**Kick-off: four-wheeled field robot base**

Integrators who equip single farms for crop scouting keep asking us for a plain, drivable base to carry their own cameras and samplers. We will build 50 a year.

It carries 20 kg on a flat area of at least 500 x 350 mm, no higher than 500 mm above the ground. It travels on an 800 x 600 mm pallet without overhang, and weighs at most 40 kg without payload. At the end of a crop row it must turn round in a clear strip 1 m wide.

Loaded, it reaches 2 m/s and works for 2.5 hours at walking pace. It climbs and descends 12 degrees, stays put there with the power off, and stops from full speed within 1.5 m. It needs 70 mm of ground clearance and must take 25 mm edges at 1.3 m/s. Expect rain, dust, mud spray and puddles 100 mm deep.

The supply is 25.6 V nominal, to suit the chargers in use. The payload draws up to 4 A at that voltage and talks CAN at 500 kbit/s.

Anyone beside the robot must be able to stop it by hand, and any loss of power must stop it too. A dead robot must still be free to be pushed, or pulled from the front with 400 N. The front also takes a 500 N push against an obstacle. Battery and fuses must be reachable with the payload in place.

We have the usual workshop of a small vehicle builder: machining, welding, printing, composites and an electronics bench. Regular suppliers do castings, mouldings, extrusions, sheet metal, gears, rubber, coatings, harnesses and circuit boards.

The designer's answer:

**What it weighs and what it must push**

I aim at 30 kg empty, but adding up the groups gives more: wheels 15.4, chassis 5.1, deck 3.3, shells 3.3, battery 3.5, electrics 2.2, front and tail protection 1.9, so 34.7 kg. I therefore size the drive at 55 kg gross. On 12 degrees the slope pulls with 55 x 9.81 x sin 12 = 112 N. That is easy. Turning round in a 1 m strip is not.

**Turning at the end of a row**

Steered front wheels lose at once. With a 356 mm wheelbase and 45 degrees of lock, the turning centre lies 356 mm from the middle of the rear axle. The outer wheel, 266 mm further out, then draws a circle over 1.2 m across.

Four steered wheels could spin the robot on the spot. But a 200 x 76 mm tyre turned by 40 degrees reaches 93 mm to each side of its centre. Inside 600 mm overall, that leaves a chassis about 226 mm wide for battery and drivers.

So the wheels stay straight and the two sides run at different speeds. Spinning about its middle, the robot sweeps a circle under 820 mm.

The price is tyre scrub. On firm ground with a grip of 0.9, each wheel needs 0.9 x 135 N x 178/277 x 0.1 m = 7.8 N m. There are no springs, so on uneven ground a diagonal pair may carry everything, and each of those wheels needs about 15.6 N m. A rocker would share the load, but it would need travel over the tyres, where I have 8 mm at the arch's throat. I keep the wheels rigid and accept low edges only.

**A gear inside a 200 mm wheel**

Motors in the body would need chains or belts in the mud, so the motors go in the wheels. A bought frameless motor gives 2 N m at 1,200 rpm and 12.5 A, and 3.2 N m at the driver's limit of 20 A, from a 16 mm stack. Driving the tyre directly would take about 78 mm of stack and 8 mm of coil ends at the same diameter, and the tyre is 76 mm wide.

One planetary stage solves it: a sun of 20 teeth, planets of 46, and a ring of 112 in the rim, with the carrier fixed. That is 5.6 to 1. At 97% efficiency it gives 10.8 N m rated and 17.4 peak. A ratio of 4.3 would peak at 13.3 N m and stall on two wheels. Speed is 1,200 / 5.6 = 214 rpm, or 2.24 m/s. Since (112 + 20) / 3 is whole, three planets space evenly. They are phenolic laminate, hobbed, between steel gears.

The wheel turns on a 6004 inboard and a 6203 outboard, 77 mm apart, with the tyre's middle almost midway. Rim and covers are turned from 6061. A lip seal, an O-ring at each cover and a pressed cap keep the mud out.

The axle stands still and is hollow, so phase, Hall, encoder and brake leads run through it without twisting. I estimate 5.6 kN at the tyre for a 30 mm edge at full speed. The axle leaves its block 65.5 mm inboard of the tyre's middle. With 20 mm outside and 12 mm bore, the section modulus is 684 mm3, so the stress is 537 MPa. Tempered 42CrMo4 yields at about 750.

**A tub that holds, seals and cools**

A welded tube frame would need a separate watertight floor. Instead I bend one tub from 2 mm 5052, 306 mm wide across its walls, with a ramp at each end of its floor. Sealed at its corners and axles, it is closed to 143 mm above the ground. Two umbrella valves let water out. The two motor drivers are screwed to its walls, which take their heat.

A 3 mm cross frame stands across the tub, 34 mm beyond each pair of axles. Each axle sits in a milled block whose arm runs inboard along that frame, held by screws and two dowels 92 mm apart. A 5 mm plate bonded on the frame makes it 8 mm thick there.

**Keeping the payload off the shells**

The outside is mostly plastic, and plastic should not carry 20 kg in the sun. So the load has its own path: deck, deck frame, four corner blocks, spacers through the lid, top frame, four 15 mm square posts, cross frames and tub. An X-shaped brace on each side stops fore-and-aft sway. The lid floats on rubber rings and foam.

The deck is 8 mm 6061, pocketed from below. Eight M8 screws on 326 x 461 mm hold it to the tapped frame. An integrator can swap them for longer ones to mount a payload.

At 50 sets a year I print the shells in PA12, with bosses, ledges and wheel arches in one piece. The lid is 439 x 630 mm, too large for our printer, and seams on top would face the rain, so it is formed from ASA sheet. Flat trim is cut from ASA plate.

**Stopping, and being pushed when dead**

Each wheel has a spring-applied 2 N m brake on the motor side, so 11.2 N m at the tyre. Four hold 448 N against the slope's 112 N. There are three stop buttons in series, one on the tail and one on each side near the front. They feed contactor and brakes through one contact each, and the drivers' precharge through the other. Any loss of power closes the brakes. Two tail guards stand 11 mm further out than the tail's button, and the hubs 19 mm further out than those on the sides.

A key switch, turned to TOW, opens the contactor's circuit and joins a socket on the tail to the brakes, through a converter of its own. A hand unit plugs in there by a 2 m lead. It has a spring-return switch, a 3 A fuse and an 18 V tool battery, and the brakes lift only while someone holds the switch.

At the front, three lugs take the pull. Above them is a bumper of 18 x 1.5 mm steel tube. With 500 N at mid-span and free ends, the rail sees 500 x 266 / 4 = 33 N m, or 112 MPa, against 235.

**Supply, assembly and service**

Eight lithium iron phosphate cells in series give 25.6 V. With 15 Ah the pack holds 384 Wh, enough for three hours at an average of 128 W. It slides out through a hatch in the tail, and the fuses are reached through a window behind each side panel. The payload socket has its own 5 A fuse and CAN bus.

Wheels are built on the bench. Their plugs go through the tub wall ahead of the axle, and a cap with two screws clamps each axle. Shells go on before the wheels, then electronics, rear panel and battery, and last the lid and deck.

**Against the memo**

- Payload 20 kg: met for room, as a 500 x 350 mm area fits on the 578 x 410 mm deck. Strength isn't shown: the jolt of an edge, with no springs, must be worked out for deck frame and posts. Feet belong on the M8 points, because the skin over the pockets is 2 mm.
- Deck height: met, 430 mm.
- Pallet: met, 705 mm over the tail guards and 532 mm over the hubs.
- Mass: 34.7 kg on the tally, and about 36.7 with the larger pack, against 40. That is under a tenth to spare on estimates, so it stays open until a complete robot is weighed.
- Turning strip: met for room, under 820 mm. On two wheels a driver's limit of 18 A would peak at 15.7 N m, which leaves no margin. At 20 A it is 17.4 N m, against 15.6, or 16.2 with the larger pack. Whether the motor's torque still rises in step with the current there, and how warm it gets, is to be tested.
- Speed: met, 2.24 m/s.
- Running time: about three hours with a light payload draw, to be tested. Missed if the payload takes its full 4 A throughout: of the 154 W that 2.5 hours allow, 102 W go to it and 28 W to the lifted brakes, which leaves about 23 W for driving and electronics. The pack must grow forward between the drivers to about 23 Ah, as (128 + 102) W x 2.5 h = 575 Wh, once the 128 W is measured, the room there checked, and the drivers' power leads, which bend into it, led another way. The driver's limit already allows for its extra weight.
- Slope: met for pull and holding torque. Grip remains to be tested. On a full battery the brake chopper bears 100 W for good, so a long 12 degree descent is held to about 0.9 m/s.
- Stopping: I estimate 1.2 m, loaded on 15 degrees; to be tested. That counts only the robot's mass in a straight line. With the turning wheels, their rotors, which turn 5.6 times as fast, the larger pack and an assumed 50 ms for the brakes to close, I get 1.7 to 1.8 m there, which is too long, and about 1.4 m on the memo's 12 degrees. So the controller must keep to 1.8 m/s down anything steeper than 12 degrees.
- Clearance: met, 78.7 mm under the screw heads.
- Edges: to be tested. The weak place is the outboard dowel. If the two dowels carried the 5.6 kN case alone, it would press on a bare 3 mm frame with 10 kN, or 420 MPa, well above yield. Clamping and the floor help, and the controller slows to 1.5 m/s on rough ground. I can't count on that, so the frame is 8 mm thick at the dowels, by a plate bonded on, not welded, and the dowels are 16 mm long: 10 kN on 8 x 8 mm is 157 MPa, against a yield of about 190. The plate's share is 10 x 5/8 = 6.3 kN. On the 2,900 mm2 of its half that is 2.2 MPa on average, and methacrylate bears over 10. The block's three screws clamp it as well.
- Rain, dust, mud spray and puddles: to be tested. The upper body is meant to shed splashes and is vented, not tight. The rivets, clinch nuts and axle block screws in the tub's floor lie 18 mm under a 100 mm puddle and have no sealant in the model yet; they need it.
- Supply and payload socket: met for 25.6 V and for the CAN bus, whose 500 kbit/s is set in software. The 4 A are 80% of the 5 A fuse's rating, so its derating in a warm body must be checked, and a 7.5 A fuse fitted if it falls short.
- Stop by hand and on power loss: met by the circuit. A button on the tail alone would be almost 0.7 m from anyone in front, so each side has one too, 126 mm behind the bumper. All three are only 285 to 300 mm above the ground, so one has to stoop for them; reach from the sides and the front is to be tested.
- Dead robot: open until the hand unit is built, as the brakes can't be lifted without it. Fed from the robot's battery or the charge socket, the brakes would stay on when both are dead, so the unit has a battery that nothing else can drain. Its 36 Wh lift the brakes, at 28 W, for about an hour. With the key alone nothing would hold the robot on a slope, so the switch must be held. Without the unit the brakes stay on, so whoever runs the robot carries it along, and checks its charge before each run.
- Pull 400 N: about 450 N in a lug's most loaded M6, which yields above 4 kN even in soft stainless steel, so met there; the frame behind is to be tested. Push 500 N: met in the rail; the welds and the plate behind them are to be tested. At the rail's end, one leg's foot, 72.5 mm away along the slanting leg, takes up to 500 x 72.5 = 36 N m, and its elbow, stressed more than straight tube, is still to be worked out.
- Battery and fuses with the payload on: met. Changing a wheel, though, means taking off deck and lid.

The model below doesn't have the larger pack yet, nor the hand unit, which is built apart from the robot. The pack must be in, and a hand unit made for each robot, before the robot is released.

design.py (build123d, millimetres) builds the pieces and their assembly, and ends with product, the parts list, where each made piece names the folder of its shop programs. Part 1 of 4:

FILE: design.py
"""Skid-steered field robot base: four geared hub-motor wheels, a sheet tub, faceted shells and a payload deck."""

from functools import cache
from math import acos, atan2, cos, degrees, pi, radians, sin, tan

from build123d import *

# The nose points to -y, and +x is the robot's left side.

# ---- Wheels ----
TRACK, WHEELBASE, TYRE_R = 425, 356, 100
TYRE_HALF, SHOULDER_R, TREAD_RIDGE = 38, 90.5, 0.4
GROOVES, GROOVE_W, GROOVE_FROM, GROOVE_PHASE = 18, 3.5, 11, 7
COVER_R, CONE_R, FACE_R, FACE_Z = 88, 75, 65, 53.5
DISC_R, DISC_GAP, DISC_T = 35, 2.5, 2.5
COVER_SCREWS, COVER_SCREW_R, COVER_SEAT_D, COVER_SEAT_DEPTH = 7, 81, 11.5, 1.5
CONE_LINE_ANGLE, CONE_LINE_R, CONE_LINE_DEPTH = 117, 1.5, 0.15

# ---- Hub motor, along the axle from the middle of the tyre, + outboard
RIM_R, RIM_HALF, RIM_BORE_R, RIM_RELIEF_R, RIM_LAND = 85.5, 34, 76, 83.5, 14
SPIGOT_Z, O_RING_Z, O_RING_CORD, O_RING_ROOT_R = 28, 31, 1.5, 74.85
RING_R, RING_END_PLAY = 75.5, 0.1  # the ring gear's seat lies a step inside the bore on which the O-ring seals
BOSS_WALL, BOSS_Z, INNER_FLOOR_Z, OUTER_FLOOR_Z, SHIM_T = 4, 32, 45, 44, 0.3
DISH_R, DISH_Z, DISH_SLOPE, DISH_FLOOR = 72.5, 37.5, 30, (64, 51)  # a cover's hollow: a bore, and a cone down to its floor
DISH_MIDDLE = (40, 49)  # under the disc the floor is thicker
JACK_HOLES, JACK_THREAD = (0, 2, 5), (7, 1)  # these screw holes are tapped M7, so that a cover can be jacked off; the jack screws bear on the rim's face, round its M5 threads
CAP_BORE_R, CAP_SPIGOT_Z, CAP_HOLLOW = 16, 46.5, (13, 48.5)
SEAL_R, SEAL_W = 17.5, 7
BEARINGS = {"6004": (20, 42, 12), "6203": (17, 40, 12), "6903": (17, 30, 7), "698": (8, 19, 6)}
BEARING_USES = {"Inner wheel": "6004", "Wheel": "6203", "Rotor": "6903", "Planet": "698"}
AXLE_R, AXLE_END_R, AXLE_IN_Z, AXLE_OUT_Z, JOURNAL_PLAY = 8.5, 10, -108, 44, 0.005  # the journals are 17 and 20 g6
AXLE_FLAT, POTTING_L = 8.5, 20
AXLE_LEADS = {"Phase": (5, 1.6, -1.4), "Hall": (2.5, -2.8, 1.9), "Encoder": (2, -2.5, -1.5), "Brake": (2, 0.4, 3.5)}  # diameter, and place in the bore
COLLAR_R, COLLAR_Z = 12, (-33, -15)
AXLE_MOUTH_R = 4.6  # the encoder board's underside has copper only inside this
AXLE_BORES = ((12, -18), (8, -18.5))  # diameter and end of the inboard and of the outboard bore
CABLE_SLOT, CABLE_SLOT_FLOOR = (9.5, -31, -16.5), 0  # width, from, to
KEY_W, KEY_L, KEY_SEAT, KEY_HUB = 4, 8, 2.5, 1.8  # DIN 6885 4 x 4 x 8: form A under the stator, form B under the carrier
KEY_SEATS = [(-10.5, KEY_L), (27.6, KEY_L + KEY_W)]  # middle, length
STATOR_R, STATOR_BORE_R, STATOR_Z, STATOR_COILS = 56, 39, (-15, 1), 24
AIR_GAP, MAGNET_T, MAGNETS, ROTOR_R, ROTOR_DISC_Z = 0.5, 2.5, 28, 61.5, (6, 10)
BRAKE_R, BRAKE_BORE_R, BRAKE_Z, BRAKE_SCREW_R, BRAKE_LEAD = 36, 20.5, (-12, 4), 28, (-12, 25)  # the brake lies in the stator's bore
BRAKE_DISC_R, BRAKE_DISC_Z, BRAKE_FLATS, BRAKE_PLAY = 32, (0, 2), 34, 0.05  # the play is a side: on the flats, and in the stator hub
ROTOR_BEARING_Z, SUN_SHANK_R, SUN_BORE_R = (-6, 1), 10.9, 9.5
MODULE, SUN_TEETH, PLANET_TEETH, RING_TEETH, BACKLASH = 1.25, 20, 46, 112, 0.1
GEAR_Z, SUN_Z, CARRIER_Z, ROTOR_SHOULDER_Z = (14.5, 22.5), (9, 14, 23), (23.5, 30.5), 8
ORBIT, PLANET_ANGLES = MODULE * (SUN_TEETH + PLANET_TEETH) / 2, (90, 210, 330)
ENCODER_R, ENCODER_SCREW_R, ENCODER_THREAD, BOARD_T = 8.3, 6.25, 4.5, 1.6  # the wheel bearing passes over this board
PRESS, SEAT_PRESS, COVER_PRESS = 0.015, 0.008, 0.013  # interference on the radius: of made pieces, of a bearing in an N7 seat, and in a cover's P7 seat

# ---- Body ----
HALF_W, NOSE_Y, NOSE_HALF, CORNER_Y, TAIL_Y = 218, -349, 127, -286, 294
SILL_Z, CREASE_Z, CHIN_Z, SEAM_Z = 121, 183, 215, 341.5
SILL_TILT, CHIN_TILT = 20, 25
SEAMS_Y, SEAM, WALL = (-201, 216), 0.6, 3
ARCH_R, ARCH_THROAT_R, ARCH_DEPTH = 124, 108, 20
POD_CORNER, POD_ROOT, POD_ANGLE, POD_FOOT_Z = (145, -360), (100, -332), 33, 290
POD_SECTION = [(20.5, POD_FOOT_Z), (0, 306), (0, 328.5), (11.5, 338), (21, SEAM_Z)]  # depth behind its face, height
POCKET, WINDOW, POCKET_DEPTH = (5.5, 82, 310, 323.5), (15, 79, 312.5, 321.5), 13  # from, to, bottom, top
BROW = [(NOSE_Y, 287), (-355, 294), (-360, 305), (-332.5, 340)]
BROW_HOLLOW, BROW_LINE_W, POD_LINE = 114, 1.5, (15, 79)
GRILLE_Z, GRILLE_T, SLOTS, SLOT_PITCH, SLOT_W, SLOT_H = (217, 277.5), 4, 15, 17, 8, 50
PANEL_T, PANEL_BEVEL, CHEEK_T, CHEEK_BEVEL = 6, 2.5, 8, (8, 5)
SIDE_PANEL = [(-167, 315, 44), (-188, 254, 18), (-52, 212, 24), (-49, CREASE_Z + 0.5), (55, CREASE_Z + 0.5), (60, 213, 24), (206, 263, 20), (194, 315, 34)]
SIDE_PANEL_SCREWS = [(-139, 305), (8, 305), (159, 305), (183, 272), (-172, 264)]
TONGUE, TONGUE_SCREWS = [(-52, -3), (-57, -62), (57, -62), (52, -3)], [(-42, -49), (42, -49)]
TONGUE_LINE, LINE_DEPTH = -11, 0.8
REAR_TRIM = [(232, 229, 12), (232, 303, 12), (251, 338, 14), (276, 338, 14), (281, 317, 3.5), (293, 315), (293, 198, 4), (276, 198, 12)]
REAR_TRIM_SCREWS, REAR_TRIM_BOLT = [(242, 301), (242, 239), (284, 207), (284, 306)], (262, 321)
TRIM_PIN_AT, TRIM_PIN, TRIM_PIN_PROUD = (270, 329), (3, 8), 0.5
STRIP, STRIP_SCREW = [(-288, 306.5), (-204, 319), (-204, 341), (-240, 341), (-288, 329)], (-251, 325)
MARKER_Y, MARKER_Z, MARKER_SIZE = -295.5, 318.5, (14, 24, 10)
CHEEK = [(-4, 279), (-4, 216.5), (12.5, 216.5), (63, 146, 22), (101, 165, 24), (101, 279, 26)]
CHEEK_HOLLOW = [(13, 270, 3), (13, 231, 3), (66, 158, 8), (76, 172, 6), (88, 188, 6), (91, 250, 6), (70, 270, 6)]  # in its back
FUSE_WINDOW, FUSE_WINDOW_Z = (190, 48, 6), 267  # behind each side panel
PANEL_GASKET_W, PANEL_GASKET_T, PANEL_POCKET, PANEL_HOLLOW = 6, 3, 2, 4
SIDE_PANEL_HOLLOWS = [  # in its back, ahead of the gasket, under it and behind it
    [(-160, 297, 6), (-160, 253, 6), (-107, 236, 6), (-107, 297, 6)],
    [(-43, 231, 6), (-43, 190, 6), (49, 190, 6), (49, 231, 6)],
    [(107, 297, 6), (107, 236, 6), (172, 258, 6), (172, 297, 6)],
]
CHEEK_SCREWS = [(77, 273), (86.5, 269), (93, 261), (94.5, 183), (91, 172), (82, 163)]

# ---- Lid ----
LID_PLAN = [(146, -334), (219.5, -287), (219.5, 295.5)]
LID_Z, LID_BAND_Z, LID_TOP_Z, LID_WALL, LID_EDGE_R, LID_DRAFT = 343.5, 366.5, 387, 2, 3, 3
LID_GASKET, LID_GASKET_H, LID_GASKET_GAP = (4, 12), 5, 3.5  # from and to, inside the lid's rim; the lid's flange squeezes it from 5 to 3.5
LID_FLANGE, LID_FLANGE_T, LIP, LIP_H = (2.3, 14), 2, (LID_GASKET[1], 13.5), 2  # the lip stands behind the gasket
SPACER_D, LID_SEAL_D, LID_SEAL_T, LID_SEAL_GAP = 14, 21, 2, 1.6  # where the deck's screws pass through the lid
LID_CROWN, LID_FACET_Y = [(139.5, -311.5), (198, -274)], -70

# ---- Deck ----
DECK_Z, DECK_T, DECK_CHAMFER, DECK_UNDER_CHAMFER = 430, 8, 1.5, 0.6
DECK_PLAN = [(133, -298), (192.4, -259.4), (205, -117), (205, 280)]
DECK_SCREW_X, DECK_SCREW_Y, DECK_SEAT_D, DECK_SEAT_DEPTH = 163, (-218, 12.5, 243), 36, 4.5
BRACKET_W, BRACKET_H, BRACKET_T, BRACKET_LIP, BRACKET_CLIP = 64, 42, 10, 4.5, (14, 17)
BRACKET_SCREW_Z, BRACKET_SEAT = 407.5, (17, 6)
BRACKET_FRONT, BRACKET_REAR = (165.5, -282.5), (209.8, 253)
BLOCK_W, BLOCK_T, BLOCK_FOOT, BLOCK_SCREWS = 68, 10, (38, 20), [(-11, 31), (11, 31)]
BRACE_EYES, BRACE_W, BRACE_T, BRACE_EYE_R = [(116, -263), (188, 201)], 14, 4, 12
DECK_FRAME_T, DECK_FRAME_W = 8, 10
DECK_POCKET_DEPTH, DECK_POCKET_R = 6, 8
DECK_LINE_R = 0.6  # a fine line crosses the edge at each kink

# ---- Bumper and lugs ----
TOW_T, TOW_TOP, TOW_NOTCH, TOW_FOOT_Z = 4, 1.5, (143, 144, 148), 119  # notch: half width, its top, half width at the foot
TUBE_D, TUBE_WALL, ELBOW_R, ELBOW_BEVEL = 18, 1.5, 16, 0.6
BUMPER_Y, BUMPER_TOP, BUMPER_FOOT, BUMPER_END_Y = -362, (133, 200), (163, 134), -299
LUG_PITCH, LUG_W, LUG_EYE, LUG_R, LUG_HOLE, LUG_BEAD = 93, 18, (-352, 138), 16.5, 16, 3
LUG_ROOT, LUG_SCREWS, LUG_THREAD = (33, 77), (50, 66), 12  # down the tow plate from the grille
LUG_KNEE_ANGLE, LUG_LINE_R, LUG_LINE_DEPTH = 122, 0.75, 0.3  # a fine line crosses the nose where the round begins
TOW_FRAME_T, TOW_FRAME_SPAN, TOW_LEG, TOW_LEG_SCREWS, TOW_FLANGE = 2.5, (40, 76), 62, (30, 50), (140, 34, 18)  # flange: half width, place, depth
GUARD_T, GUARD_Y, GUARD_Z, GUARD_H, GUARD_SCREW_Y, GUARD_EYE = 4, (240, 334), 162, 24, (248, 266), 12

# ---- Chassis and electrics
TUB_T, TUB_HALF, FLOOR_Z, FLOOR_HALF, SHELF_Z, SHELF_X, SHELF_Y = 2, 153, 82, 219, 234, 212, (-282, 281)
RAMP_ENDS, RAMP_SEAL, RAMP_SEAL_Z, RAMP_SQUEEZE = [(-308, 143), (270, 143)], (10, 2 * (TUB_HALF - TUB_T)), 146.5, (2.8, 2)  # seal: diameter, length; the ramp's edge squeezes it by 1.5 more
RELIEF_X, RELIEF_Y, RELIEF_UP, BEAD = TUB_HALF - 4 * TUB_T, FLOOR_HALF - 3, 8, 3  # the bend relief at each corner of the floor, and the bead that shuts it
DRAIN_AT, DRAIN_HOLES, DRAIN_D, DRAIN_R = [(0, -180), (0, 180)], (-5, 0, 5), 3, 8.5
LEDGE_X, LEDGE_T, LEDGE_SCREW_X, LAP, LAP_GAP = 192, 4, 201, 12, 0.4
LEDGE_SCREW_Y = {"front": (-268, -222), "side": (-150, 0, 150), "rear": (240, 270)}
TIE_X, TIE_Z, NOSE_SCREWS = 207, 327, [(-328, 232), (-328, 274)]
FRAME_T, FRAME_Y, FRAME_FLANGE, RIVET_Y, RIVET_Z = 3, 212, (128, 228, 26), 229, (143, 178, 213)
FRAME_PLATE_T, FRAME_PLATE = 5, [(140, 88), (149, 98), (149, 109)]  # half its outline; the cut corner clears the tub's sealant
POST, POST_X, POST_SCREW_Z, TOP_FRAME_T = 15, 180, (267, 347), 5
SIDE_BRACE_Z, SIDE_BRACE_W, SIDE_BRACE_T, SIDE_BRACE_FILLET, SIDE_BRACE_GAP = (258, 356), 10, 3, 3, 0.5  # the gap is to the cross frames' edges, so that it seats on the posts
AXLE_BLOCK, AXLE_BLOCK_X, BLOCK_EYE = (42, -21, 34, 23.5), 126, (20, 15)  # block: width, from, to, height; its eye: length, outer radius
CAP, CAP_T, CAP_X, CAP_SCREW_Y, EYE_SCREW_X = (16, 42), 8, -10, (-15, 15), 13
BLOCK_ARM = (-87, 9, 12)  # the arm runs inboard along the cross frame: its end, and its thickness there and at its root
BLOCK_SIDE_X, BLOCK_DOWEL_X, DOWEL = (1, -33, -67), (13, -79), (8, 16)
DOWEL_SLOT = 8.5  # length of the cross frame's slot for each inboard dowel: it holds the dowel's height, and leaves the distance between the two free
BATTERY, BATTERY_EAR, BATTERY_SCREW_X, BATTERY_PLAY = (166, 180, 76), (106, 24, 3), 97, 1  # ear: reach, height, thickness
TRAY_Z, TRAY_Y, TRAY_T, TRAY_LIP, TRAY_FOOT, STRAP_Y, STRAP_W, STUD_X, PAD_T = 154, (28, 90, 268), 1.5, 18, 20, 57, 25, 101, 2  # y of its leg, and of its lips' ends
HATCH, HATCH_OPENING, HATCH_T, HATCH_GAP, HATCH_GASKET_T = (130, 254, 47), (112, 238, 33), 2, 0.8, 1  # half width, top, and length under the crease
HATCH_SCREW_AT = [(-121, 195), (-121, 246), (0, 246), (121, 246), (121, 195)]
DRIVER, DRIVER_Z, DRIVER_SCREWS = (150, 97, 31), 165, [(y, z) for y in (-65, 65) for z in (-38, 38)]
PLATE, PLATE_T, MOUNT_AT, MOUNT_H = (176, 82), 2, [(x, y) for x in (-166, 166) for y in (-60, 60)], 12
CONTROLLER, CONTROLLER_AT, DISTRIBUTION, DISTRIBUTION_AT, STANDOFF_L = (140, 70), (45, -40), (120, 70), (-90, 40), 10
CONTACTOR_AT, FUSE_AT, CHARGE_FUSE_AT, CONVERTER_AT, RECEIVER_AT, CHOPPER_AT = (35, 40), (105, 35), (138, 35), (-80, -42), (135, -45), (0, -110)
RELEASE_CONVERTER_AT = (75, 38)
REAR_HALF, REAR_T, REAR_FOOT_Z = 151, 2, 134
REAR_SCREWS = [(x, z) for x in (-140, 140) for z in (205, 265, 325)]
STOP_AT, ISOLATOR_AT, CHARGE_AT, PAYLOAD_AT, RELEASE_AT = (0, 300), (65, 300), (-100, 300), (-55, 300), (111, 300)
SIDE_STOP_AT, TOW_SOCKET_AT = (-245, 285), (111, 268)  # the side buttons stand midway between two ledge screws, clear of their key
SOCKETS = {"Charge": (20, 3), "Payload": (16, 4), "Tow": (16, 2)}  # thread and poles: none takes another's plug
VENTS, VENT_PITCH, VENT_SIZE, VENT_DOWN = 21, 10, (5, 20), 18  # in the hatch, under the crease
FAN, FAN_T, FAN_PITCH, PLENUM, FILTER_T = 50, 15, 40, 11, 5
EDGE_BREAK = 0.3  # on plates that are too large to tumble
PITCH = {2: 0.4, 3: 0.5, 4: 0.7, 5: 0.8, 6: 1, 8: 1.25}
CLEAR = {2: 2.2, 3: 3.4, 4: 4.5, 5: 5.5, 6: 6.6, 8: 9}
CLINCH = {4: (5.4, 7.9, 2), 6: (8.7, 11, 4)}  # shank, body, height

X, Y, Z = Vector(1, 0, 0), Vector(0, 1, 0), Vector(0, 0, 1)
DOWN, UP = (Align.CENTER, Align.CENTER, Align.MAX), (Align.CENTER, Align.CENTER, Align.MIN)
FLOOR_TOP, TOP_FRAME_Z = FLOOR_Z + TUB_T, LID_TOP_Z - LID_WALL - LID_SEAL_GAP - TOP_FRAME_T
PLATE_Z, GRILLE_MID = SHELF_Z + MOUNT_H, sum(GRILLE_Z) / 2
BATTERY_Y, BATTERY_Z = FRAME_Y + FRAME_T - BATTERY[1] / 2, TRAY_Z + TRAY_T
CHEEK_ANGLE = atan2(CORNER_Y - NOSE_Y, HALF_W - NOSE_HALF)

# The outer faces of the body; z points out of each.
SIDE = Plane.YZ.offset(HALF_W)
SILL = Plane((HALF_W, 0, CREASE_Z), Y, (cos(radians(SILL_TILT)), 0, -sin(radians(SILL_TILT))))
CHIN = Plane((0, NOSE_Y, CHIN_Z), X, (0, -cos(radians(CHIN_TILT)), -sin(radians(CHIN_TILT))))
TUCK = Plane((0, TAIL_Y, CREASE_Z), -X, (0, cos(radians(CHIN_TILT)), -sin(radians(CHIN_TILT))))
FRONT = Plane.XZ.offset(-NOSE_Y)
CORNER = Plane((NOSE_HALF, NOSE_Y, 0), (cos(CHEEK_ANGLE), sin(CHEEK_ANGLE), 0), (sin(CHEEK_ANGLE), -cos(CHEEK_ANGLE), 0))
POD = Plane((*POD_CORNER, 0), X.rotate(Axis.Z, POD_ANGLE), (-Y).rotate(Axis.Z, POD_ANGLE))


# ---------------------------------------------------------------- sketches and features


def outline(points, plane=Plane.XY):
    """A closed sketch; a point's third number rounds that corner."""
    with BuildSketch(plane) as sketch:
        Polygon(*[p[:2] for p in points], align=None)
        for p in points:
            if len(p) > 2:
                fillet(sketch.vertices().sort_by_distance((*p[:2], 0))[0], p[2])
    return sketch.sketch


def whole(half):
    """Half an outline and its mirror image."""
    return [*half, *[(-p[0], *p[1:]) for p in reversed(half)]]


def rectangle(u0, u1, v0, v1, plane=Plane.XY):
    return outline([(u0, v0), (u1, v0), (u1, v1), (u0, v1)], plane)


def beside(points, distance, closed=False):
    """The same polygon, moved to its left."""
    p = [Vector(q) for q in points]
    n = [Z.cross((b - a).normalized()) for a, b in zip(p, p[1:] + p[:1] * closed)]
    pairs = zip(n[-1:] + n, n) if closed else zip(n[:1] + n, n + n[-1:])
    return [tuple(q + (a + b) * (distance / (1 + a.dot(b))))[:2] for q, (a, b) in zip(p, pairs)]


def bent(points, t, plane):
    """Section of a bent sheet that lies to the left of the points; its inner radius is t."""
    near, far = list(points), beside(points, t)
    for k in range(1, len(points) - 1):
        left = (Vector(points[k]) - Vector(points[k - 1])).cross(Vector(points[k + 1]) - Vector(points[k])).Z > 0
        near[k], far[k] = (*near[k], t + t * left), (*far[k], 2 * t - t * left)
    return outline(near + far[::-1], plane)


def turn(profile, mode=Mode.ADD):
    """Revolves (radius, z) points about z."""
    revolve(outline(profile, Plane.XZ), Axis.Z, mode=mode)


def block(xs, ys, zs, mode=Mode.ADD):
    extrude(rectangle(*xs, *ys, Plane.XY.offset(zs[0])), zs[1] - zs[0], mode=mode)


def polar(r, angle):
    return r * cos(radians(angle)), r * sin(radians(angle))


def sites(plane, points, lift=0):
    """Places for holes and screws on a face; each z points out of it."""
    return [Plane(plane.from_local_coords((u, v, lift)), plane.x_dir, plane.z_dir) for u, v in points]


def lifted(places, lift):
    return [p.offset(lift) for p in places]


def reverse(places):
    return [Plane(p.origin, p.x_dir, -p.z_dir) for p in places]


def mirrored(places):
    flip = lambda v: Vector(-v.X, v.Y, v.Z)
    return [Plane(flip(p.origin), -flip(p.x_dir), flip(p.z_dir)) for p in places]


def both(places):
    return places + mirrored(places)


def within(frames, places):
    """The same places in each of several frames."""
    return [Plane(f.location * p.location) for f in frames for p in places]


def rod(places, d, length, mode=Mode.ADD):
    with Locations(*places):
        Cylinder(d / 2, length, align=DOWN, mode=mode)


def drill(places, d, depth):
    rod(places, d, depth, Mode.SUBTRACT)


def tap(places, d, depth):
    """A blind thread, drilled three pitches deeper."""
    drill(places, d, depth)
    drill(places, round(d - PITCH[d], 1), depth + 3 * PITCH[d])


def countersink(places, d, depth):
    drill(places, CLEAR[d], depth)
    with Locations(*places):
        Cone(CLEAR[d] / 2, 1.12 * d, 1.12 * d - CLEAR[d] / 2, align=DOWN, mode=Mode.SUBTRACT)


def insert_bosses(places, d, wall=WALL):
    """Bosses behind a printed wall for heat-set inserts."""
    rod(lifted(places, -wall / 2), 2 * d + 2, d + 5.5 - wall / 2)


def insert_holes(places, d):
    drill(places, d + 1, d + 4)


def other_hand(part):
    with BuildPart() as piece:
        mirror(part, Plane.YZ)
    return piece.part


# ---------------------------------------------------------------- shells

ARCH_CENTRES = [Plane((HALF_W, s * WHEELBASE / 2, TYRE_R), Y, X) for s in (-1, 1)]
SIDE_PANEL_SITES, TONGUE_SITES = sites(SIDE, SIDE_PANEL_SCREWS), sites(SILL, TONGUE_SCREWS)
REAR_TRIM_SITES, REAR_BOLT_SITES = sites(SIDE, REAR_TRIM_SCREWS), sites(SIDE, [REAR_TRIM_BOLT])
TRIM_PIN_SITES = sites(SIDE, [TRIM_PIN_AT])
STRIP_SITES, CHEEK_SITES, CHEEK_SEAT = sites(SIDE, [STRIP_SCREW]), sites(CORNER, CHEEK_SCREWS), 4
MARKER_SITES = sites(SIDE, [(MARKER_Y, MARKER_Z)])
SIDE_STOP_SITES = sites(SIDE, [SIDE_STOP_AT])
LAMP_BACK, LAMP_EARS = 17, [(27, 328), (67, 328)]
LAMP_SITES = reverse(sites(POD, LAMP_EARS, -LAMP_BACK))
LEDGE_SITES = {k: sites(Plane.XY, [(LEDGE_SCREW_X, y) for y in ys], SHELF_Z + LEDGE_T) for k, ys in LEDGE_SCREW_Y.items()}
TIE_SITES = [Plane((TIE_X, y + s * SEAM / 2, TIE_Z), X, -s * Y) for s, y in zip((-1, 1), SEAMS_Y)]
NOSE_SITES = reverse(sites(Plane.YZ, NOSE_SCREWS, NOSE_HALF + SEAM / 2))
REAR = Plane((0, TAIL_Y, 0), -X, Y)
REAR_SITES = sites(REAR, REAR_SCREWS)
PLENUM_BACK = Plane((0, NOSE_Y + PLENUM + WALL, 0), -X, Y)
GRILLE_POSTS = [(s * (k + 0.5) * SLOT_PITCH, GRILLE_MID + v) for s in (-1, 1) for k, v in ((3, -16), (5, 16))]
GRILLE_POST_D, GRILLE_SOCKET_D, GRILLE_SOCKET, GRILLE_MAGNET = 9, 10, 1.5, (6, 3)  # the grille pulls off with its filter: magnets hold and centre its posts in their sockets
MAGNET_SITES = sites(PLENUM_BACK, GRILLE_POSTS, GRILLE_SOCKET - WALL)
GUARD_SITES = reverse(sites(Plane.YZ, [(y, GUARD_Z) for y in GUARD_SCREW_Y], TUB_HALF - TUB_T - GUARD_T))
FAN_SITES = sites(PLENUM_BACK, [(u * FAN_PITCH / 2, GRILLE_MID + v * FAN_PITCH / 2) for u in (-1, 1) for v in (-1, 1)], WALL)


def lid_plan(inset, z):
    return outline(beside(whole(LID_PLAN), inset, closed=True), Plane.XY.offset(z))


def down_the_chin(z):
    return (CHIN_Z - z) / cos(radians(CHIN_TILT))


def chin_half_width(s):
    """Where the chin meets the corner's face, s down from the grille."""
    return NOSE_HALF + s * sin(radians(CHIN_TILT)) / tan(CHEEK_ANGLE)


@cache
def skin(inset):
    """The body under the lid: a prism with clipped front corners, tucked under at the left side and the tail."""
    plan = beside(whole([(NOSE_HALF, NOSE_Y), (HALF_W, CORNER_Y), (HALF_W, TAIL_Y)]), inset, closed=True)
    with BuildPart() as body:
        extrude(outline(plan, Plane.XY.offset(SILL_Z - inset)), SEAM_Z - SILL_Z + 2 * inset)
        for face in (SILL, TUCK):
            split(bisect_by=face.offset(-inset), keep=Keep.BOTTOM)
    return body.part


@cache
def arches(grow):
    with BuildPart() as cones:
        with Locations(*ARCH_CENTRES):
            Cone(ARCH_THROAT_R + grow, ARCH_R + grow, ARCH_DEPTH, align=DOWN)
        if not grow:
            rod(ARCH_CENTRES, 2 * ARCH_THROAT_R, 3 * ARCH_DEPTH)
    return cones.part


@cache
def lid_seat():
    """The flange that carries the whole width of the lid's gasket, and the lip behind it."""
    with BuildPart() as seat:
        add(skin(0))
        split(bisect_by=Plane.XY.offset(SEAM_Z - WALL))
        extrude(lid_plan(LIP[0], SEAM_Z - WALL), WALL + LIP_H)
        extrude(lid_plan(LIP[1], SEAM_Z - WALL), WALL + LIP_H, mode=Mode.SUBTRACT)
    return seat.part


@cache
def flank():
    """The left half of the wall, with its arches, the ledge that lies on the tub, and the lid's seat."""
    with BuildPart() as room:
        add(skin(WALL))
        add(arches(WALL + 1), mode=Mode.SUBTRACT)
        block((LEDGE_X, HALF_W), (NOSE_Y, TAIL_Y), (SHELF_Z, SHELF_Z + LEDGE_T), Mode.SUBTRACT)
    with BuildPart() as wall:
        add(skin(0))
        add(room.part, mode=Mode.SUBTRACT)
        add(arches(0), mode=Mode.SUBTRACT)
        add(lid_seat())
        split(bisect_by=Plane.YZ.offset(POD_ROOT[0]))
    return wall.part


def brow_room(gap):
    """Plan of what belongs to the nose above the grille."""
    edge = beside([(POD_CORNER[0] + 9, POD_CORNER[1] - 5.6), POD_ROOT, (POD_ROOT[0], POD_ROOT[1] + 30)], gap)
    return outline(whole(edge), Plane.XY.offset(POD_FOOT_Z - 3))


@cache
def pod():
    with BuildPart() as body:
        section = [*POD_SECTION, (60, SEAM_Z), (60, POD_FOOT_Z)]
        extrude(outline([(-d, z) for d, z in section], Plane(POD.origin, POD.z_dir, -POD.x_dir)), 120, both=True)
        block((POD_ROOT[0], HALF_W), (POD_CORNER[1], CORNER_Y), (POD_FOOT_Z, SEAM_Z), Mode.INTERSECT)
        extrude(lid_plan(2 * WALL, POD_FOOT_Z), 60, mode=Mode.SUBTRACT)
    return body.part


def tie_boss(site):
    with BuildPart() as boss:
        extrude(rectangle(TIE_X - 6, HALF_W - 1, TIE_Z - 6, SEAM_Z - 1, Plane.XZ.offset(-site.origin.Y)), 10, dir=-site.z_dir)
        insert_holes([site], 4)
    return boss.part


def well_end(ys, fin):
    """Shuts the end of a wheel well: a roof that laps the tub's shelf, and a fin that laps its wall.."""
    with BuildPart() as end:
        block((TUB_HALF + LAP_GAP, HALF_W), ys, (SHELF_Z, SHELF_Z + LEDGE_T))
        extrude(outline(fin, Plane.YZ.offset(TUB_HALF + LAP_GAP)), WALL, dir=X)
        add(skin(1), mode=Mode.INTERSECT)
        split(bisect_by=CHIN.offset(-TOW_T - LAP_GAP), keep=Keep.BOTTOM)
        drill(lifted(GUARD_SITES, -GUARD_T - TUB_T), CLINCH[6][1] + 1.5, 2 * WALL)
    return end.part


@cache
def make_front_corner_left():
    shelf_end, roof = SHELF_Y[0] - LAP_GAP, SHELF_Z + 1
    fin = [(NOSE_Y, roof), (shelf_end, roof), (shelf_end, 214), (-306, 214), (-306, 170), (-298, 146), (NOSE_Y, 146)]
    with BuildPart() as piece:
        add(flank())
        split(bisect_by=Plane.XZ.offset(-SEAMS_Y[0] + SEAM / 2))
        block((0, NOSE_HALF + SEAM / 2), (NOSE_Y - 1, 0), (0, POD_FOOT_Z), Mode.SUBTRACT)
        add(pod())
        extrude(brow_room(-SEAM / 2), 70, mode=Mode.SUBTRACT)
        foot = down_the_chin(SILL_Z - 10)  # opening for the tow plate
        extrude(outline([(0, 0), (0, -foot), (chin_half_width(foot) + SEAM / 2, -foot), (NOSE_HALF + SEAM / 2, 0)], CHIN.offset(-14)), 70, mode=Mode.SUBTRACT)
        loft([rectangle(*POCKET, POD), rectangle(*WINDOW, POD.offset(-POCKET_DEPTH))], mode=Mode.SUBTRACT)
        extrude(rectangle(*WINDOW, POD.offset(-POCKET_DEPTH)), POCKET_DEPTH - LAMP_BACK, mode=Mode.SUBTRACT)
        depth, ridge = POD_SECTION[3]  # a fine line runs along the pod's top
        extrude(rectangle(*POD_LINE, ridge - LINE_DEPTH, SEAM_Z, POD.offset(LINE_DEPTH / 2 - depth)), -LINE_DEPTH, mode=Mode.SUBTRACT)
        extrude(rectangle(0, 90, 296, 334, POD.offset(-LAMP_BACK)), -25, mode=Mode.SUBTRACT)  # room for the headlamp
        extrude(outline([(NOSE_HALF + SEAM / 2, NOSE_Y + 2), (NOSE_HALF + 10, NOSE_Y + 8), (NOSE_HALF + 10, -321), (NOSE_HALF + SEAM / 2, -321)], Plane.XY.offset(224)), 58)
        add(well_end((NOSE_Y, SHELF_Y[0] + LAP), fin))
        add(tie_boss(TIE_SITES[0]))
        insert_bosses(CHEEK_SITES, 3)
        insert_bosses(STRIP_SITES, 5)
        insert_holes(CHEEK_SITES + LAMP_SITES, 3)
        insert_holes(NOSE_SITES + TIE_SITES[:1], 4)
        insert_holes(STRIP_SITES, 5)
        drill(MARKER_SITES, 8.4, 16)
        drill(SIDE_STOP_SITES, 22.3, 2 * WALL)
        drill(LEDGE_SITES["front"], CLEAR[4], LEDGE_T)
    return piece.part


def make_front_corner_right():
    return other_hand(make_front_corner_left())


def fuse_window(grow, plane):
    with BuildSketch(plane) as sketch, Locations((0, FUSE_WINDOW_Z)):
        RectangleRounded(FUSE_WINDOW[0] + 2 * grow, FUSE_WINDOW[1] + 2 * grow, FUSE_WINDOW[2] + grow)
    return sketch.sketch


@cache
def side_wall():
    with BuildPart() as line:  # a seam runs along the crease, and into the arches
        add(arches(LINE_DEPTH))
        block((HALF_W - LINE_DEPTH, HALF_W + 1), SEAMS_Y, (SILL_Z, SEAM_Z))
        block((0, HALF_W + 1), SEAMS_Y, (CREASE_Z + 1, CREASE_Z + 1 + LINE_DEPTH), Mode.INTERSECT)
    with BuildPart() as piece:
        add(flank())
        add(line.part, mode=Mode.SUBTRACT)
        extrude(fuse_window(0, SIDE), -WALL, mode=Mode.SUBTRACT)
        block((0, HALF_W), (SEAMS_Y[0] + SEAM / 2, SEAMS_Y[1] - SEAM / 2), (0, LID_TOP_Z), Mode.INTERSECT)
        for site in lifted(TIE_SITES, SEAM):  # end ribs
            extrude(rectangle(TIE_X - 6, HALF_W - 1, SHELF_Z + 1, SEAM_Z - 1, Plane.XZ.offset(-site.origin.Y)), LEDGE_T, dir=site.z_dir)
        for y in (-100, 100):
            block((HALF_W - 12, HALF_W - 1), (y - 1.25, y + 1.25), (SHELF_Z + 1, SEAM_Z - 1))
        rod(lifted(TIE_SITES, SEAM), 10, SEAM)
        drill(lifted(TIE_SITES, SEAM + LEDGE_T), CLEAR[4], SEAM + LEDGE_T)
        insert_bosses(SIDE_PANEL_SITES + TONGUE_SITES, 4)
        insert_holes(SIDE_PANEL_SITES + TONGUE_SITES, 4)
        drill(LEDGE_SITES["side"], CLEAR[4], LEDGE_T)
    return piece.part


PRINT_TURN = 30  # a side wall is longer than the printer's room, and lies slantwise in it


@cache
def make_side_wall_left():
    with BuildPart() as piece:
        add(side_wall(), rotation=(0, 0, PRINT_TURN))
    return piece.part


def make_side_wall_right():
    return other_hand(make_side_wall_left())


@cache
def make_rear_corner_left():
    land = [s for s in lifted(REAR_SITES, -REAR_T) if s.origin.X > 0]
    shelf_end, roof, under_nuts = SHELF_Y[1] + LAP_GAP, SHELF_Z + 1, SHELF_Z - 5
    fin = [(TAIL_Y, roof), (shelf_end, roof), (shelf_end, under_nuts), (256, under_nuts), (256, 136), (TAIL_Y, 136)]
    with BuildPart() as piece:
        add(flank())
        block((REAR_HALF + SEAM / 2, HALF_W), (SEAMS_Y[1] + SEAM / 2, TAIL_Y + 1), (0, LID_TOP_Z), Mode.INTERSECT)
        block((REAR_HALF - 18, REAR_HALF + 6), (TAIL_Y - REAR_T - WALL, TAIL_Y - REAR_T), (CREASE_Z + 10, SEAM_Z - 2 * REAR_T))  # land for the rear panel
        add(well_end((SHELF_Y[1] - LAP, TAIL_Y), fin))
        add(tie_boss(TIE_SITES[1]))
        insert_bosses(REAR_TRIM_SITES + land, 4)
        insert_bosses(REAR_BOLT_SITES, 5)
        insert_holes(REAR_TRIM_SITES + land + TIE_SITES[1:], 4)
        insert_holes(REAR_BOLT_SITES, 5)
        rod(lifted(TRIM_PIN_SITES, -WALL / 2), 7, WALL)
        drill(TRIM_PIN_SITES, CLEAR[3], 2.5)
        drill(LEDGE_SITES["rear"], CLEAR[4], LEDGE_T)
    return piece.part


def make_rear_corner_right():
    return other_hand(make_rear_corner_left())


LIP_Y = [LID_PLAN[0][1] + v for v in LIP]
BROW_SEAT = [(BROW[-1][0], SEAM_Z), (LIP_Y[0], SEAM_Z), (LIP_Y[0], SEAM_Z + LIP_H), (LIP_Y[1], SEAM_Z + LIP_H)]  # for the lid's gasket
BROW_BACK = [(LIP_Y[1], SEAM_Z - WALL), (BROW[-1][0] + 4.5, SEAM_Z - WALL), (NOSE_Y + WALL, 315), (NOSE_Y + WALL, BROW[0][1])]


def make_nose():
    half, inner, plenum = NOSE_HALF - SEAM / 2, NOSE_Y + WALL, (GRILLE_MID - SLOT_H / 2 - 1, GRILLE_MID + SLOT_H / 2 + 1)
    with BuildPart() as piece:
        extrude(outline([*BROW, *BROW_SEAT, *BROW_BACK], Plane.YZ), POD_CORNER[0], both=True)
        extrude(outline([*beside(BROW, -WALL)[:3], BROW_BACK[1], (BROW_BACK[1][0], BROW[0][1] + 2)], Plane.YZ), BROW_HOLLOW, both=True, mode=Mode.SUBTRACT)
        extrude(brow_room(SEAM / 2), 70, mode=Mode.INTERSECT)
        block((-half, half), (NOSE_Y, inner), (CHIN_Z + 1, BROW[0][1]))
        block((-half, half), (NOSE_Y, PLENUM_BACK.origin.Y), (plenum[0] - WALL, plenum[1] + WALL))  # filter box
        for s in (-1, 1):
            block(sorted((s * half, s * (half - WALL))), (NOSE_Y, -321), (plenum[0] - WALL, BROW[0][1]))
        block((WALL - half, half - WALL), (NOSE_Y, NOSE_Y + PLENUM), plenum, Mode.SUBTRACT)
        block((-half, half), (NOSE_Y, NOSE_Y + LINE_DEPTH), (BROW[0][1] - BROW_LINE_W, BROW[0][1]), Mode.SUBTRACT)  # a seam under the brow
        for s in (-1, 1):  # ribs keep the filter off the back wall, so that every slot draws air
            block(sorted((s * FAN / 2, s * (half - WALL))), (NOSE_Y + FILTER_T, NOSE_Y + PLENUM), (GRILLE_MID - 1, GRILLE_MID + 1))
        extrude(rectangle(-FAN / 2 - 1, FAN / 2 + 1, GRILLE_MID - FAN / 2 - 1, GRILLE_MID + FAN / 2 + 1, PLENUM_BACK), WALL)
        drill(sites(PLENUM_BACK, [(0, GRILLE_MID)], WALL), FAN - 3, 2 * WALL)
        drill(FAN_SITES, 4, 2 * WALL)
        rod(sites(PLENUM_BACK, GRILLE_POSTS, WALL), GRILLE_SOCKET_D + 4, WALL)
        drill(MAGNET_SITES, GRILLE_SOCKET_D, GRILLE_SOCKET)
        drill(reverse(MAGNET_SITES), GRILLE_MAGNET[0] + 0.2, GRILLE_MAGNET[1])
        rod(both(lifted(NOSE_SITES, SEAM)), 10, SEAM)
        drill(both(lifted(NOSE_SITES, SEAM + WALL)), CLEAR[4], SEAM + WALL)
    return piece.part


def make_grille():
    half = NOSE_HALF - SEAM / 2
    with BuildPart() as piece:
        extrude(rectangle(-half, half, *GRILLE_Z, FRONT), GRILLE_T)
        chamfer(piece.edges().filter_by(Axis.X).group_by(Axis.Y)[0], 1.2)
        rod(MAGNET_SITES, GRILLE_POST_D, PLENUM + GRILLE_SOCKET)
        with BuildSketch(FRONT):
            with Locations((0, GRILLE_MID)), GridLocations(SLOT_PITCH, 0, SLOTS, 1):
                SlotOverall(SLOT_H, SLOT_W, rotation=90)
        extrude(amount=GRILLE_T, mode=Mode.SUBTRACT)
        drill(MAGNET_SITES, GRILLE_MAGNET[0] + 0.2, GRILLE_MAGNET[1])
    return piece.part


FILTER = (2 * (NOSE_HALF - WALL) - 1, SLOT_H + 2)


def make_air_filter():
    with BuildPart() as piece:
        with BuildSketch():
            RectangleRounded(*FILTER, 2)
            with Locations(*[(x, z - GRILLE_MID) for x, z in GRILLE_POSTS]):
                Circle(GRILLE_POST_D / 2 - 0.15, mode=Mode.SUBTRACT)
        extrude(amount=FILTER_T)
    return piece.part


@cache
def make_cheek_left():
    with BuildPart() as piece:
        extrude(outline(CHEEK, CORNER), CHEEK_T - CHEEK_BEVEL[1])
        inner = beside([p[:2] for p in CHEEK], CHEEK_BEVEL[0], closed=True)
        face = [(*q, *[r - CHEEK_BEVEL[0] for r in p[2:]]) for p, q in zip(CHEEK, inner)]
        face[:2] = [(CHEEK[2][0] - 1, v) for _, v in face[:2]]
        loft([outline(CHEEK, CORNER.offset(CHEEK_T - CHEEK_BEVEL[1])), outline(face, CORNER.offset(CHEEK_T))], ruled=True)
        split(bisect_by=Plane.YZ.offset(NOSE_HALF + SEAM / 2))
        extrude(outline(CHEEK_HOLLOW, CORNER), CHEEK_T - WALL, mode=Mode.SUBTRACT)
        drill(lifted(CHEEK_SITES, CHEEK_T), 6.2, CHEEK_T - CHEEK_SEAT)
        drill(lifted(CHEEK_SITES, CHEEK_T), CLEAR[3], CHEEK_T)
    return piece.part


def make_cheek_right():
    return other_hand(make_cheek_left())


@cache
def make_strip_left():
    with BuildPart() as piece:
        face = [STRIP[0], STRIP[1], (STRIP[2][0], STRIP[2][1] - 1), (STRIP[3][0] + 14, STRIP[3][1] - 1), (STRIP[4][0], STRIP[4][1] - 1.5)]
        extrude(outline(STRIP, SIDE), PANEL_T)
        facet = [SIDE.from_local_coords(p) for p in ((*STRIP[3], 1.5), (*face[3], PANEL_T), (*face[4], PANEL_T))]
        split(bisect_by=Plane(facet[0], z_dir=(facet[2] - facet[0]).cross(facet[1] - facet[0])), keep=Keep.BOTTOM)
        countersink(lifted(STRIP_SITES, PANEL_T), 5, PANEL_T)
    return piece.part


def make_strip_right():
    return other_hand(make_strip_left())


def panel(points, screws):
    """A flat trim panel with a bevelled edge, lying on its back."""
    with BuildPart() as piece:
        extrude(outline(points), PANEL_T)
        chamfer(piece.edges().group_by(Axis.Z)[-1], PANEL_BEVEL)
        countersink(sites(Plane.XY, screws, PANEL_T), 4, PANEL_T)
    return piece.part


def make_side_panel_left():
    """It is also the door to the fuses."""
    with BuildPart() as piece:
        add(panel(SIDE_PANEL, SIDE_PANEL_SCREWS))
        extrude(fuse_window(PANEL_GASKET_W + 0.5, Plane.XY), PANEL_POCKET, mode=Mode.SUBTRACT)
        extrude(fuse_window(-0.5, Plane.XY), PANEL_HOLLOW, mode=Mode.SUBTRACT)
        for hollow in SIDE_PANEL_HOLLOWS:
            extrude(outline(hollow), PANEL_HOLLOW, mode=Mode.SUBTRACT)
    return piece.part


def make_side_panel_right():
    return other_hand(make_side_panel_left())


def make_panel_gasket():  # soft foam (5 kPa), squeezed from 3 to 2
    with BuildPart() as piece:
        extrude(fuse_window(PANEL_GASKET_W, Plane.XY), PANEL_GASKET_T)
        extrude(fuse_window(0, Plane.XY), PANEL_GASKET_T, mode=Mode.SUBTRACT)
    return piece.part


def make_tongue_left():
    vee = [(TONGUE_LINE - LINE_DEPTH, PANEL_T), (TONGUE_LINE, PANEL_T - LINE_DEPTH), (TONGUE_LINE + LINE_DEPTH, PANEL_T)]
    with BuildPart() as piece:
        add(panel(TONGUE, TONGUE_SCREWS))
        extrude(outline(vee, Plane.YZ), TONGUE[2][0], both=True, mode=Mode.SUBTRACT)
    return piece.part


def make_tongue_right():
    return other_hand(make_tongue_left())


REAR_TRIM_SEAT = (13, 3)


def make_rear_trim_left():
    with BuildPart() as piece:
        add(panel(REAR_TRIM, REAR_TRIM_SCREWS))
        drill(sites(Plane.XY, [REAR_TRIM_BOLT], PANEL_T), *REAR_TRIM_SEAT)
        drill(sites(Plane.XY, [REAR_TRIM_BOLT], PANEL_T), CLEAR[5], PANEL_T)
        drill(sites(Plane.XY, [TRIM_PIN_AT], PANEL_T), TRIM_PIN[0] + 0.1, PANEL_T)
    return piece.part


def make_rear_trim_right():
    return other_hand(make_rear_trim_left())


REAR_DEVICES = [(STOP_AT, 22.3), (ISOLATOR_AT, 22.3), (CHARGE_AT, SOCKETS["Charge"][0] + 0.2), (PAYLOAD_AT, SOCKETS["Payload"][0] + 0.2), (RELEASE_AT, 22.3), (TOW_SOCKET_AT, SOCKETS["Tow"][0] + 0.2)]
HATCH_SITES = sites(REAR, HATCH_SCREW_AT, HATCH_GAP + HATCH_T)


def under_the_crease(z):
    return (CREASE_Z - z) / cos(radians(CHIN_TILT))


def tail_sheet(half, top, down, t, lift=0, flange=()):
    """A sheet that follows the tail round its crease; its outer face stands lift outside the tail's."""
    foot = TUCK.from_local_coords((0, -down))
    extrude(bent(beside([(foot.Y, foot.Z), (TAIL_Y, CREASE_Z), (TAIL_Y, top), *flange], -lift), t, Plane.YZ), half, both=True)


def hatch_opening():
    half, top, down = HATCH_OPENING
    extrude(outline(whole([(half, CREASE_Z - 8), (half, top, 4)]), REAR), 10, both=True, mode=Mode.SUBTRACT)
    extrude(outline(whole([(half, -down, 4), (half, 8)]), TUCK), 10, both=True, mode=Mode.SUBTRACT)

def make_rear_panel():  # its top is bent inward, to carry the lid's gasket
    notch = [-under_the_crease(GUARD_Z + s * (GUARD_H / 2 + 1.5)) for s in (-1, 1)]
    with BuildPart() as piece:
        tail_sheet(REAR_HALF - SEAM / 2, SEAM_Z, under_the_crease(REAR_FOOT_Z), REAR_T, flange=[(LID_PLAN[2][1] - LID_FLANGE[1], SEAM_Z)])
        hatch_opening()
        for s in (-1, 1):  # the tail guards pass through here
            extrude(rectangle(s * (TUB_HALF - TUB_T - GUARD_T - SEAM), s * TUB_HALF, *notch, TUCK), 2 * REAR_T, both=True, mode=Mode.SUBTRACT)
        drill(REAR_SITES, CLEAR[4], REAR_T)
        drill(sites(REAR, HATCH_SCREW_AT), CLINCH[4][0], REAR_T)
        for (x, z), d in REAR_DEVICES:
            drill(sites(REAR, [(-x, z)]), d, REAR_T)
    return piece.part


def make_battery_hatch():
    """The battery slides out behind it. Its air slots face the ground, and have a filter behind them.."""
    with BuildPart() as piece:
        tail_sheet(*HATCH, HATCH_T, HATCH_GAP + HATCH_T)
        fillet(piece.edges().filter_by(lambda e: abs(e.length - HATCH_T) < 0.01).sort_by(Axis.Z)[:2], 6)
        fillet(piece.edges().filter_by(Axis.Y).sort_by(Axis.Z)[-2:], 6)
        drill(HATCH_SITES, CLEAR[4], HATCH_T)
        with BuildSketch(TUCK.offset(HATCH_GAP)):
            with Locations((0, -VENT_DOWN)), GridLocations(VENT_PITCH, 0, VENTS, 1):
                SlotOverall(VENT_SIZE[1], VENT_SIZE[0], rotation=90)
        extrude(amount=HATCH_T, mode=Mode.SUBTRACT)
    return piece.part


def make_hatch_gasket():  # squeezed from 1 to 0.8
    with BuildPart() as piece:
        tail_sheet(HATCH[0] - 2, HATCH[1] - 2, HATCH[2] - 2, HATCH_GASKET_T, HATCH_GAP)
        hatch_opening()
        drill(HATCH_SITES, CLEAR[4], 2 * HATCH_T)
    return piece.part


def make_outlet_filter():
    with BuildPart() as piece:
        with BuildSketch():
            RectangleRounded(VENTS * VENT_PITCH + 8, VENT_SIZE[1] + 8, 4)
        extrude(amount=FILTER_T)
    return piece.part


def make_tail_guard():
    """Bolted to the tub's wall, it meets an obstacle before the switches do."""
    r = GUARD_H / 2
    with BuildPart() as piece:
        with BuildSketch():
            add(outline([(GUARD_Y[0], -r, 3), (GUARD_Y[1], -r, r - 1), (GUARD_Y[1], r, r - 1), (GUARD_Y[0], r, 3)]))
            with Locations((GUARD_Y[1] - r, 0)):
                Circle(GUARD_EYE / 2, mode=Mode.SUBTRACT)
            with Locations(*[(y, 0) for y in GUARD_SCREW_Y]):
                Circle(CLEAR[6] / 2, mode=Mode.SUBTRACT)
        extrude(amount=GUARD_T)
    return piece.part


# ---------------------------------------------------------------- lid and deck

BRACKETS = both([Plane((*BRACKET_FRONT, 0), POD.x_dir, POD.z_dir), Plane((*BRACKET_REAR, 0), Y, X)])
BLOCK_SCREW_AT = [tuple(b.from_local_coords((u, 0, -d)))[:2] for b in BRACKETS for u, d in BLOCK_SCREWS]
BRACE_SCREW_AT = whole(BRACE_EYES)
DECK_SCREW_AT = [(x, y) for x in (-DECK_SCREW_X, 0, DECK_SCREW_X) for y in DECK_SCREW_Y if x or y != DECK_SCREW_Y[1]]
DECK_FRAME_Z = DECK_Z - DECK_T - DECK_FRAME_T
LID_HOLE = SPACER_D + 1.5


def lid_body(inset):
    """The lid's facets, moved in by inset, and running on below its rim."""
    lean = lambda z: (z - LID_Z) * tan(radians(LID_DRAFT))  # draft
    band = [Vector(*p, LID_BAND_Z) for p in beside(whole(LID_PLAN), lean(LID_BAND_Z), closed=True)]
    crown = [Vector(*p, LID_TOP_Z) for p in LID_CROWN]
    tip = Vector(LID_PLAN[1][0] - lean(LID_TOP_Z), LID_FACET_Y, LID_TOP_Z)
    facets = [Plane(a, z_dir=(b - a).cross(c - a)) for a, b, c in ((band[-1], band[0], crown[0]), (band[0], band[1], crown[0]), (band[1], tip, crown[1]))]
    low, high = LID_Z - 10, LID_TOP_Z - LID_EDGE_R
    with BuildPart() as body:
        loft([lid_plan(LID_EDGE_R + lean(z), z) for z in (low, high)], ruled=True)
        for facet in facets + mirrored(facets[1:]):
            split(bisect_by=facet.offset(-LID_EDGE_R), keep=Keep.BOTTOM)
        offset(amount=LID_EDGE_R - inset, kind=Kind.ARC)
    return body.part


def make_lid():
    with BuildPart() as piece:
        add(lid_body(0))
        add(lid_body(LID_WALL), mode=Mode.SUBTRACT)
        split(bisect_by=Plane.XY.offset(LID_Z))
        drill(sites(Plane.XY, BLOCK_SCREW_AT + BRACE_SCREW_AT, LID_TOP_Z), LID_HOLE, 2 * LID_WALL)
    return piece.part


SPACER_H = LID_SEAL_GAP + LID_WALL
SPACER = [(CLINCH[6][0] / 2 - 0.3, -3), (CLINCH[6][0] / 2 - 0.05, -2.7), (CLINCH[6][0] / 2 - 0.05, 0), (SPACER_D / 2, 0), (SPACER_D / 2, SPACER_H)]


def make_lid_spacer():
    """Carries a corner block or the brace on the top frame, through the lid."""
    with BuildPart() as piece:
        turn([(0, SPACER[0][1]), *SPACER, (0, SPACER_H)])
        drill([Plane.XY.offset(SPACER_H)], CLEAR[6], SPACER_H - SPACER[0][1])
    return piece.part


def make_lid_seal():  # stretched on a spacer, and squeezed from 2 to 1.6 under the lid
    return ring(SPACER_D - 0.4, LID_SEAL_D, LID_SEAL_T)


def make_lid_flange():
    """Bonded inside the lid's rim with two-part methacrylate, which fills the gap to the formed wall.
    It covers the gasket wherever the lid floats."""
    edge, opening = [[(*p, r) for p in beside(whole(LID_PLAN), inset, closed=True)] for inset, r in zip(LID_FLANGE, (2, 4))]
    with BuildPart() as piece:
        extrude(outline(edge), LID_FLANGE_T)
        extrude(outline(opening), LID_FLANGE_T, mode=Mode.SUBTRACT)
    return piece.part


def lid_gasket():  # soft foam (5 kPa)
    with BuildPart() as piece:
        extrude(lid_plan(LID_GASKET[0], SEAM_Z), LID_GASKET_H)
        extrude(lid_plan(LID_GASKET[1], SEAM_Z), LID_GASKET_H, mode=Mode.SUBTRACT)
    return piece.part


# Lightening pockets under the deck, as centre, width and length
DECK_POCKETS = [((x, y), 68, 102) for x in (-106.5, -35.5, 35.5, 106.5) for y in (-145, -40, 65, 170)]
DECK_POCKETS += [((x, y), 56, 92) for x in (-171.5, 171.5) for y in (80, 175)]
DECK_POCKETS += [((x, -62), 56, 106) for x in (-171.5, 171.5)]
DECK_POCKETS += [((x, -157), 50, 78) for x in (-168.5, 168.5)]
DECK_POCKETS += [((x, -268), 86, 49) for x in (-89, 0, 89)]
DECK_POCKETS += [((x, -220), 121, 42) for x in (-81.5, 81.5)]
DECK_POCKETS += [((x, 249.5), 121, 51) for x in (-81.5, 81.5)]
DECK_POCKETS += [((x, y), 17, length) for x in (-192, 192) for y, length in ((12.5, 37), (249.5, 51))]
DECK_POCKETS += [((x, -256), 34, 28) for x in (-152, 152)]
DECK_LINES = whole(DECK_PLAN[2:3])


def make_deck():
    with BuildPart() as piece:
        extrude(outline(whole(DECK_PLAN)), DECK_T)
        chamfer(piece.edges().group_by(Axis.Z)[-1], DECK_CHAMFER)
        chamfer(piece.edges().group_by(Axis.Z)[0], DECK_UNDER_CHAMFER)  # where hands lift it
        drill(sites(Plane.XY, DECK_LINES, DECK_T), 2 * DECK_LINE_R, DECK_T)
        drill(sites(Plane.XY, DECK_SCREW_AT, DECK_T), DECK_SEAT_D, DECK_SEAT_DEPTH)
        drill(sites(Plane.XY, DECK_SCREW_AT, DECK_T), CLEAR[8], DECK_T)
        with BuildSketch():
            for centre, width, length in DECK_POCKETS:
                with Locations(centre):
                    RectangleRounded(width, length, DECK_POCKET_R)
        extrude(amount=DECK_POCKET_DEPTH, mode=Mode.SUBTRACT)
        underside, *_, top = piece.faces().filter_by(Plane.XY).sort_by(Axis.Z)
        pockets = [wire for wire in underside.inner_wires() if len(wire.edges()) > 1]
        chamfer([edge for wire in pockets + top.inner_wires() for edge in wire.edges()], EDGE_BREAK)  # the rims of pockets and seats are broken
    return piece.part


def bar(a, b, width):
    """A round-ended bar from a to b, in the sketch at hand."""
    SlotCenterPoint((Vector(a) + Vector(b)) / 2, b, width)


def make_deck_frame():
    corners = whole([(DECK_SCREW_X, DECK_SCREW_Y[0]), (DECK_SCREW_X, DECK_SCREW_Y[2])])
    with BuildPart() as piece:
        with BuildSketch():
            for a, b in zip(corners, corners[1:] + corners[:1]):
                bar(a, b, DECK_FRAME_W)
            with Locations(*DECK_SCREW_AT):
                Circle(11)
            for a, b in zip(BLOCK_SCREW_AT[::2], BLOCK_SCREW_AT[1::2]):
                middle = (Vector(a) + Vector(b)) / 2
                bar(a, b, 21)
                bar(middle, min(corners, key=lambda c: (Vector(c) - middle).length), 19)
        extrude(amount=DECK_FRAME_T)
        drill(sites(Plane.XY, DECK_SCREW_AT, DECK_FRAME_T), 8, DECK_FRAME_T)
        countersink(sites(Plane.XY, BLOCK_SCREW_AT, DECK_FRAME_T), 6, DECK_FRAME_T)
    return piece.part


BRACKET_FACE = whole([(BRACKET_W / 2 - BRACKET_CLIP[0], -BRACKET_H), (BRACKET_W / 2, BRACKET_CLIP[1] - BRACKET_H), (BRACKET_W / 2, 0)])
BRACKET_HOLE, BRACKET_STEP, BRACKET_CHAMFERS = (0, BRACKET_SCREW_Z - DECK_Z), DECK_T + 0.2, (1, 3)


def make_corner_bracket():
    """Its outer face lies on z = 0 and its top on y = 0; the lip stands beside the deck's edge."""
    with BuildPart() as piece:
        extrude(outline(BRACKET_FACE), -BRACKET_T)
        chamfer(piece.edges().group_by(Axis.Z)[-1], BRACKET_CHAMFERS[0])
        extrude(outline([(0, 0), (-BRACKET_CHAMFERS[1], 0), (0, -BRACKET_CHAMFERS[1])], Plane.YZ), BRACKET_W, both=True, mode=Mode.SUBTRACT)
        block((-BRACKET_W, BRACKET_W), (-BRACKET_STEP, 0), (-BRACKET_T, -BRACKET_LIP), Mode.SUBTRACT)
        drill(sites(Plane.XY, [BRACKET_HOLE]), *BRACKET_SEAT)
        drill(sites(Plane.XY, [BRACKET_HOLE]), CLEAR[6], BRACKET_T)
    return piece.part


BLOCK_H, BLOCK_FOOT_H, BLOCK_SHOULDER, BLOCK_THREAD = DECK_Z - DECK_T - LID_TOP_Z - 0.2, DECK_FRAME_Z - LID_TOP_Z, 10, 14
BLOCK_POCKET, BLOCK_POCKET_AT, BLOCK_POCKET_DEPTH = (17, 19, 3.5), [(-15, 20), (15, 20)], 7.5  # behind the bracket
BLOCK_PLAN = whole([(BLOCK_W / 2, 0), (BLOCK_W / 2, BLOCK_T), (BLOCK_FOOT[0] / 2, BLOCK_T, 5.5), (BLOCK_FOOT[0] / 2, BLOCK_T + BLOCK_FOOT[1], 6)])


def make_corner_block():
    """Stands on two lid spacers; the bracket bears on y = 0, and the deck frame lies on the foot."""
    with BuildPart() as piece:
        extrude(outline(BLOCK_PLAN), BLOCK_H)
        block((-BLOCK_W, BLOCK_W), (BLOCK_T, BLOCK_W), (BLOCK_FOOT_H, BLOCK_H), Mode.SUBTRACT)
        for s in (-1, 1):
            shoulder = [(s * BLOCK_W / 2, BLOCK_H), (s * (BLOCK_W / 2 - BLOCK_SHOULDER), BLOCK_H), (s * BLOCK_W / 2, BLOCK_H - BLOCK_SHOULDER)]
            extrude(outline(shoulder, Plane.XZ), -BLOCK_T, mode=Mode.SUBTRACT)
        drill(sites(Plane.XY, [(u, d - BRACKET_T) for u, d in BLOCK_SCREWS], BLOCK_FOOT_H), CLEAR[6], BLOCK_FOOT_H)
        tap(sites(Plane.XZ, [(0, BRACKET_SCREW_Z - LID_TOP_Z)]), 6, BLOCK_THREAD)
        with BuildSketch(Plane.XZ), Locations(*BLOCK_POCKET_AT):
            RectangleRounded(*BLOCK_POCKET)
        extrude(amount=-BLOCK_POCKET_DEPTH, mode=Mode.SUBTRACT)
    return piece.part
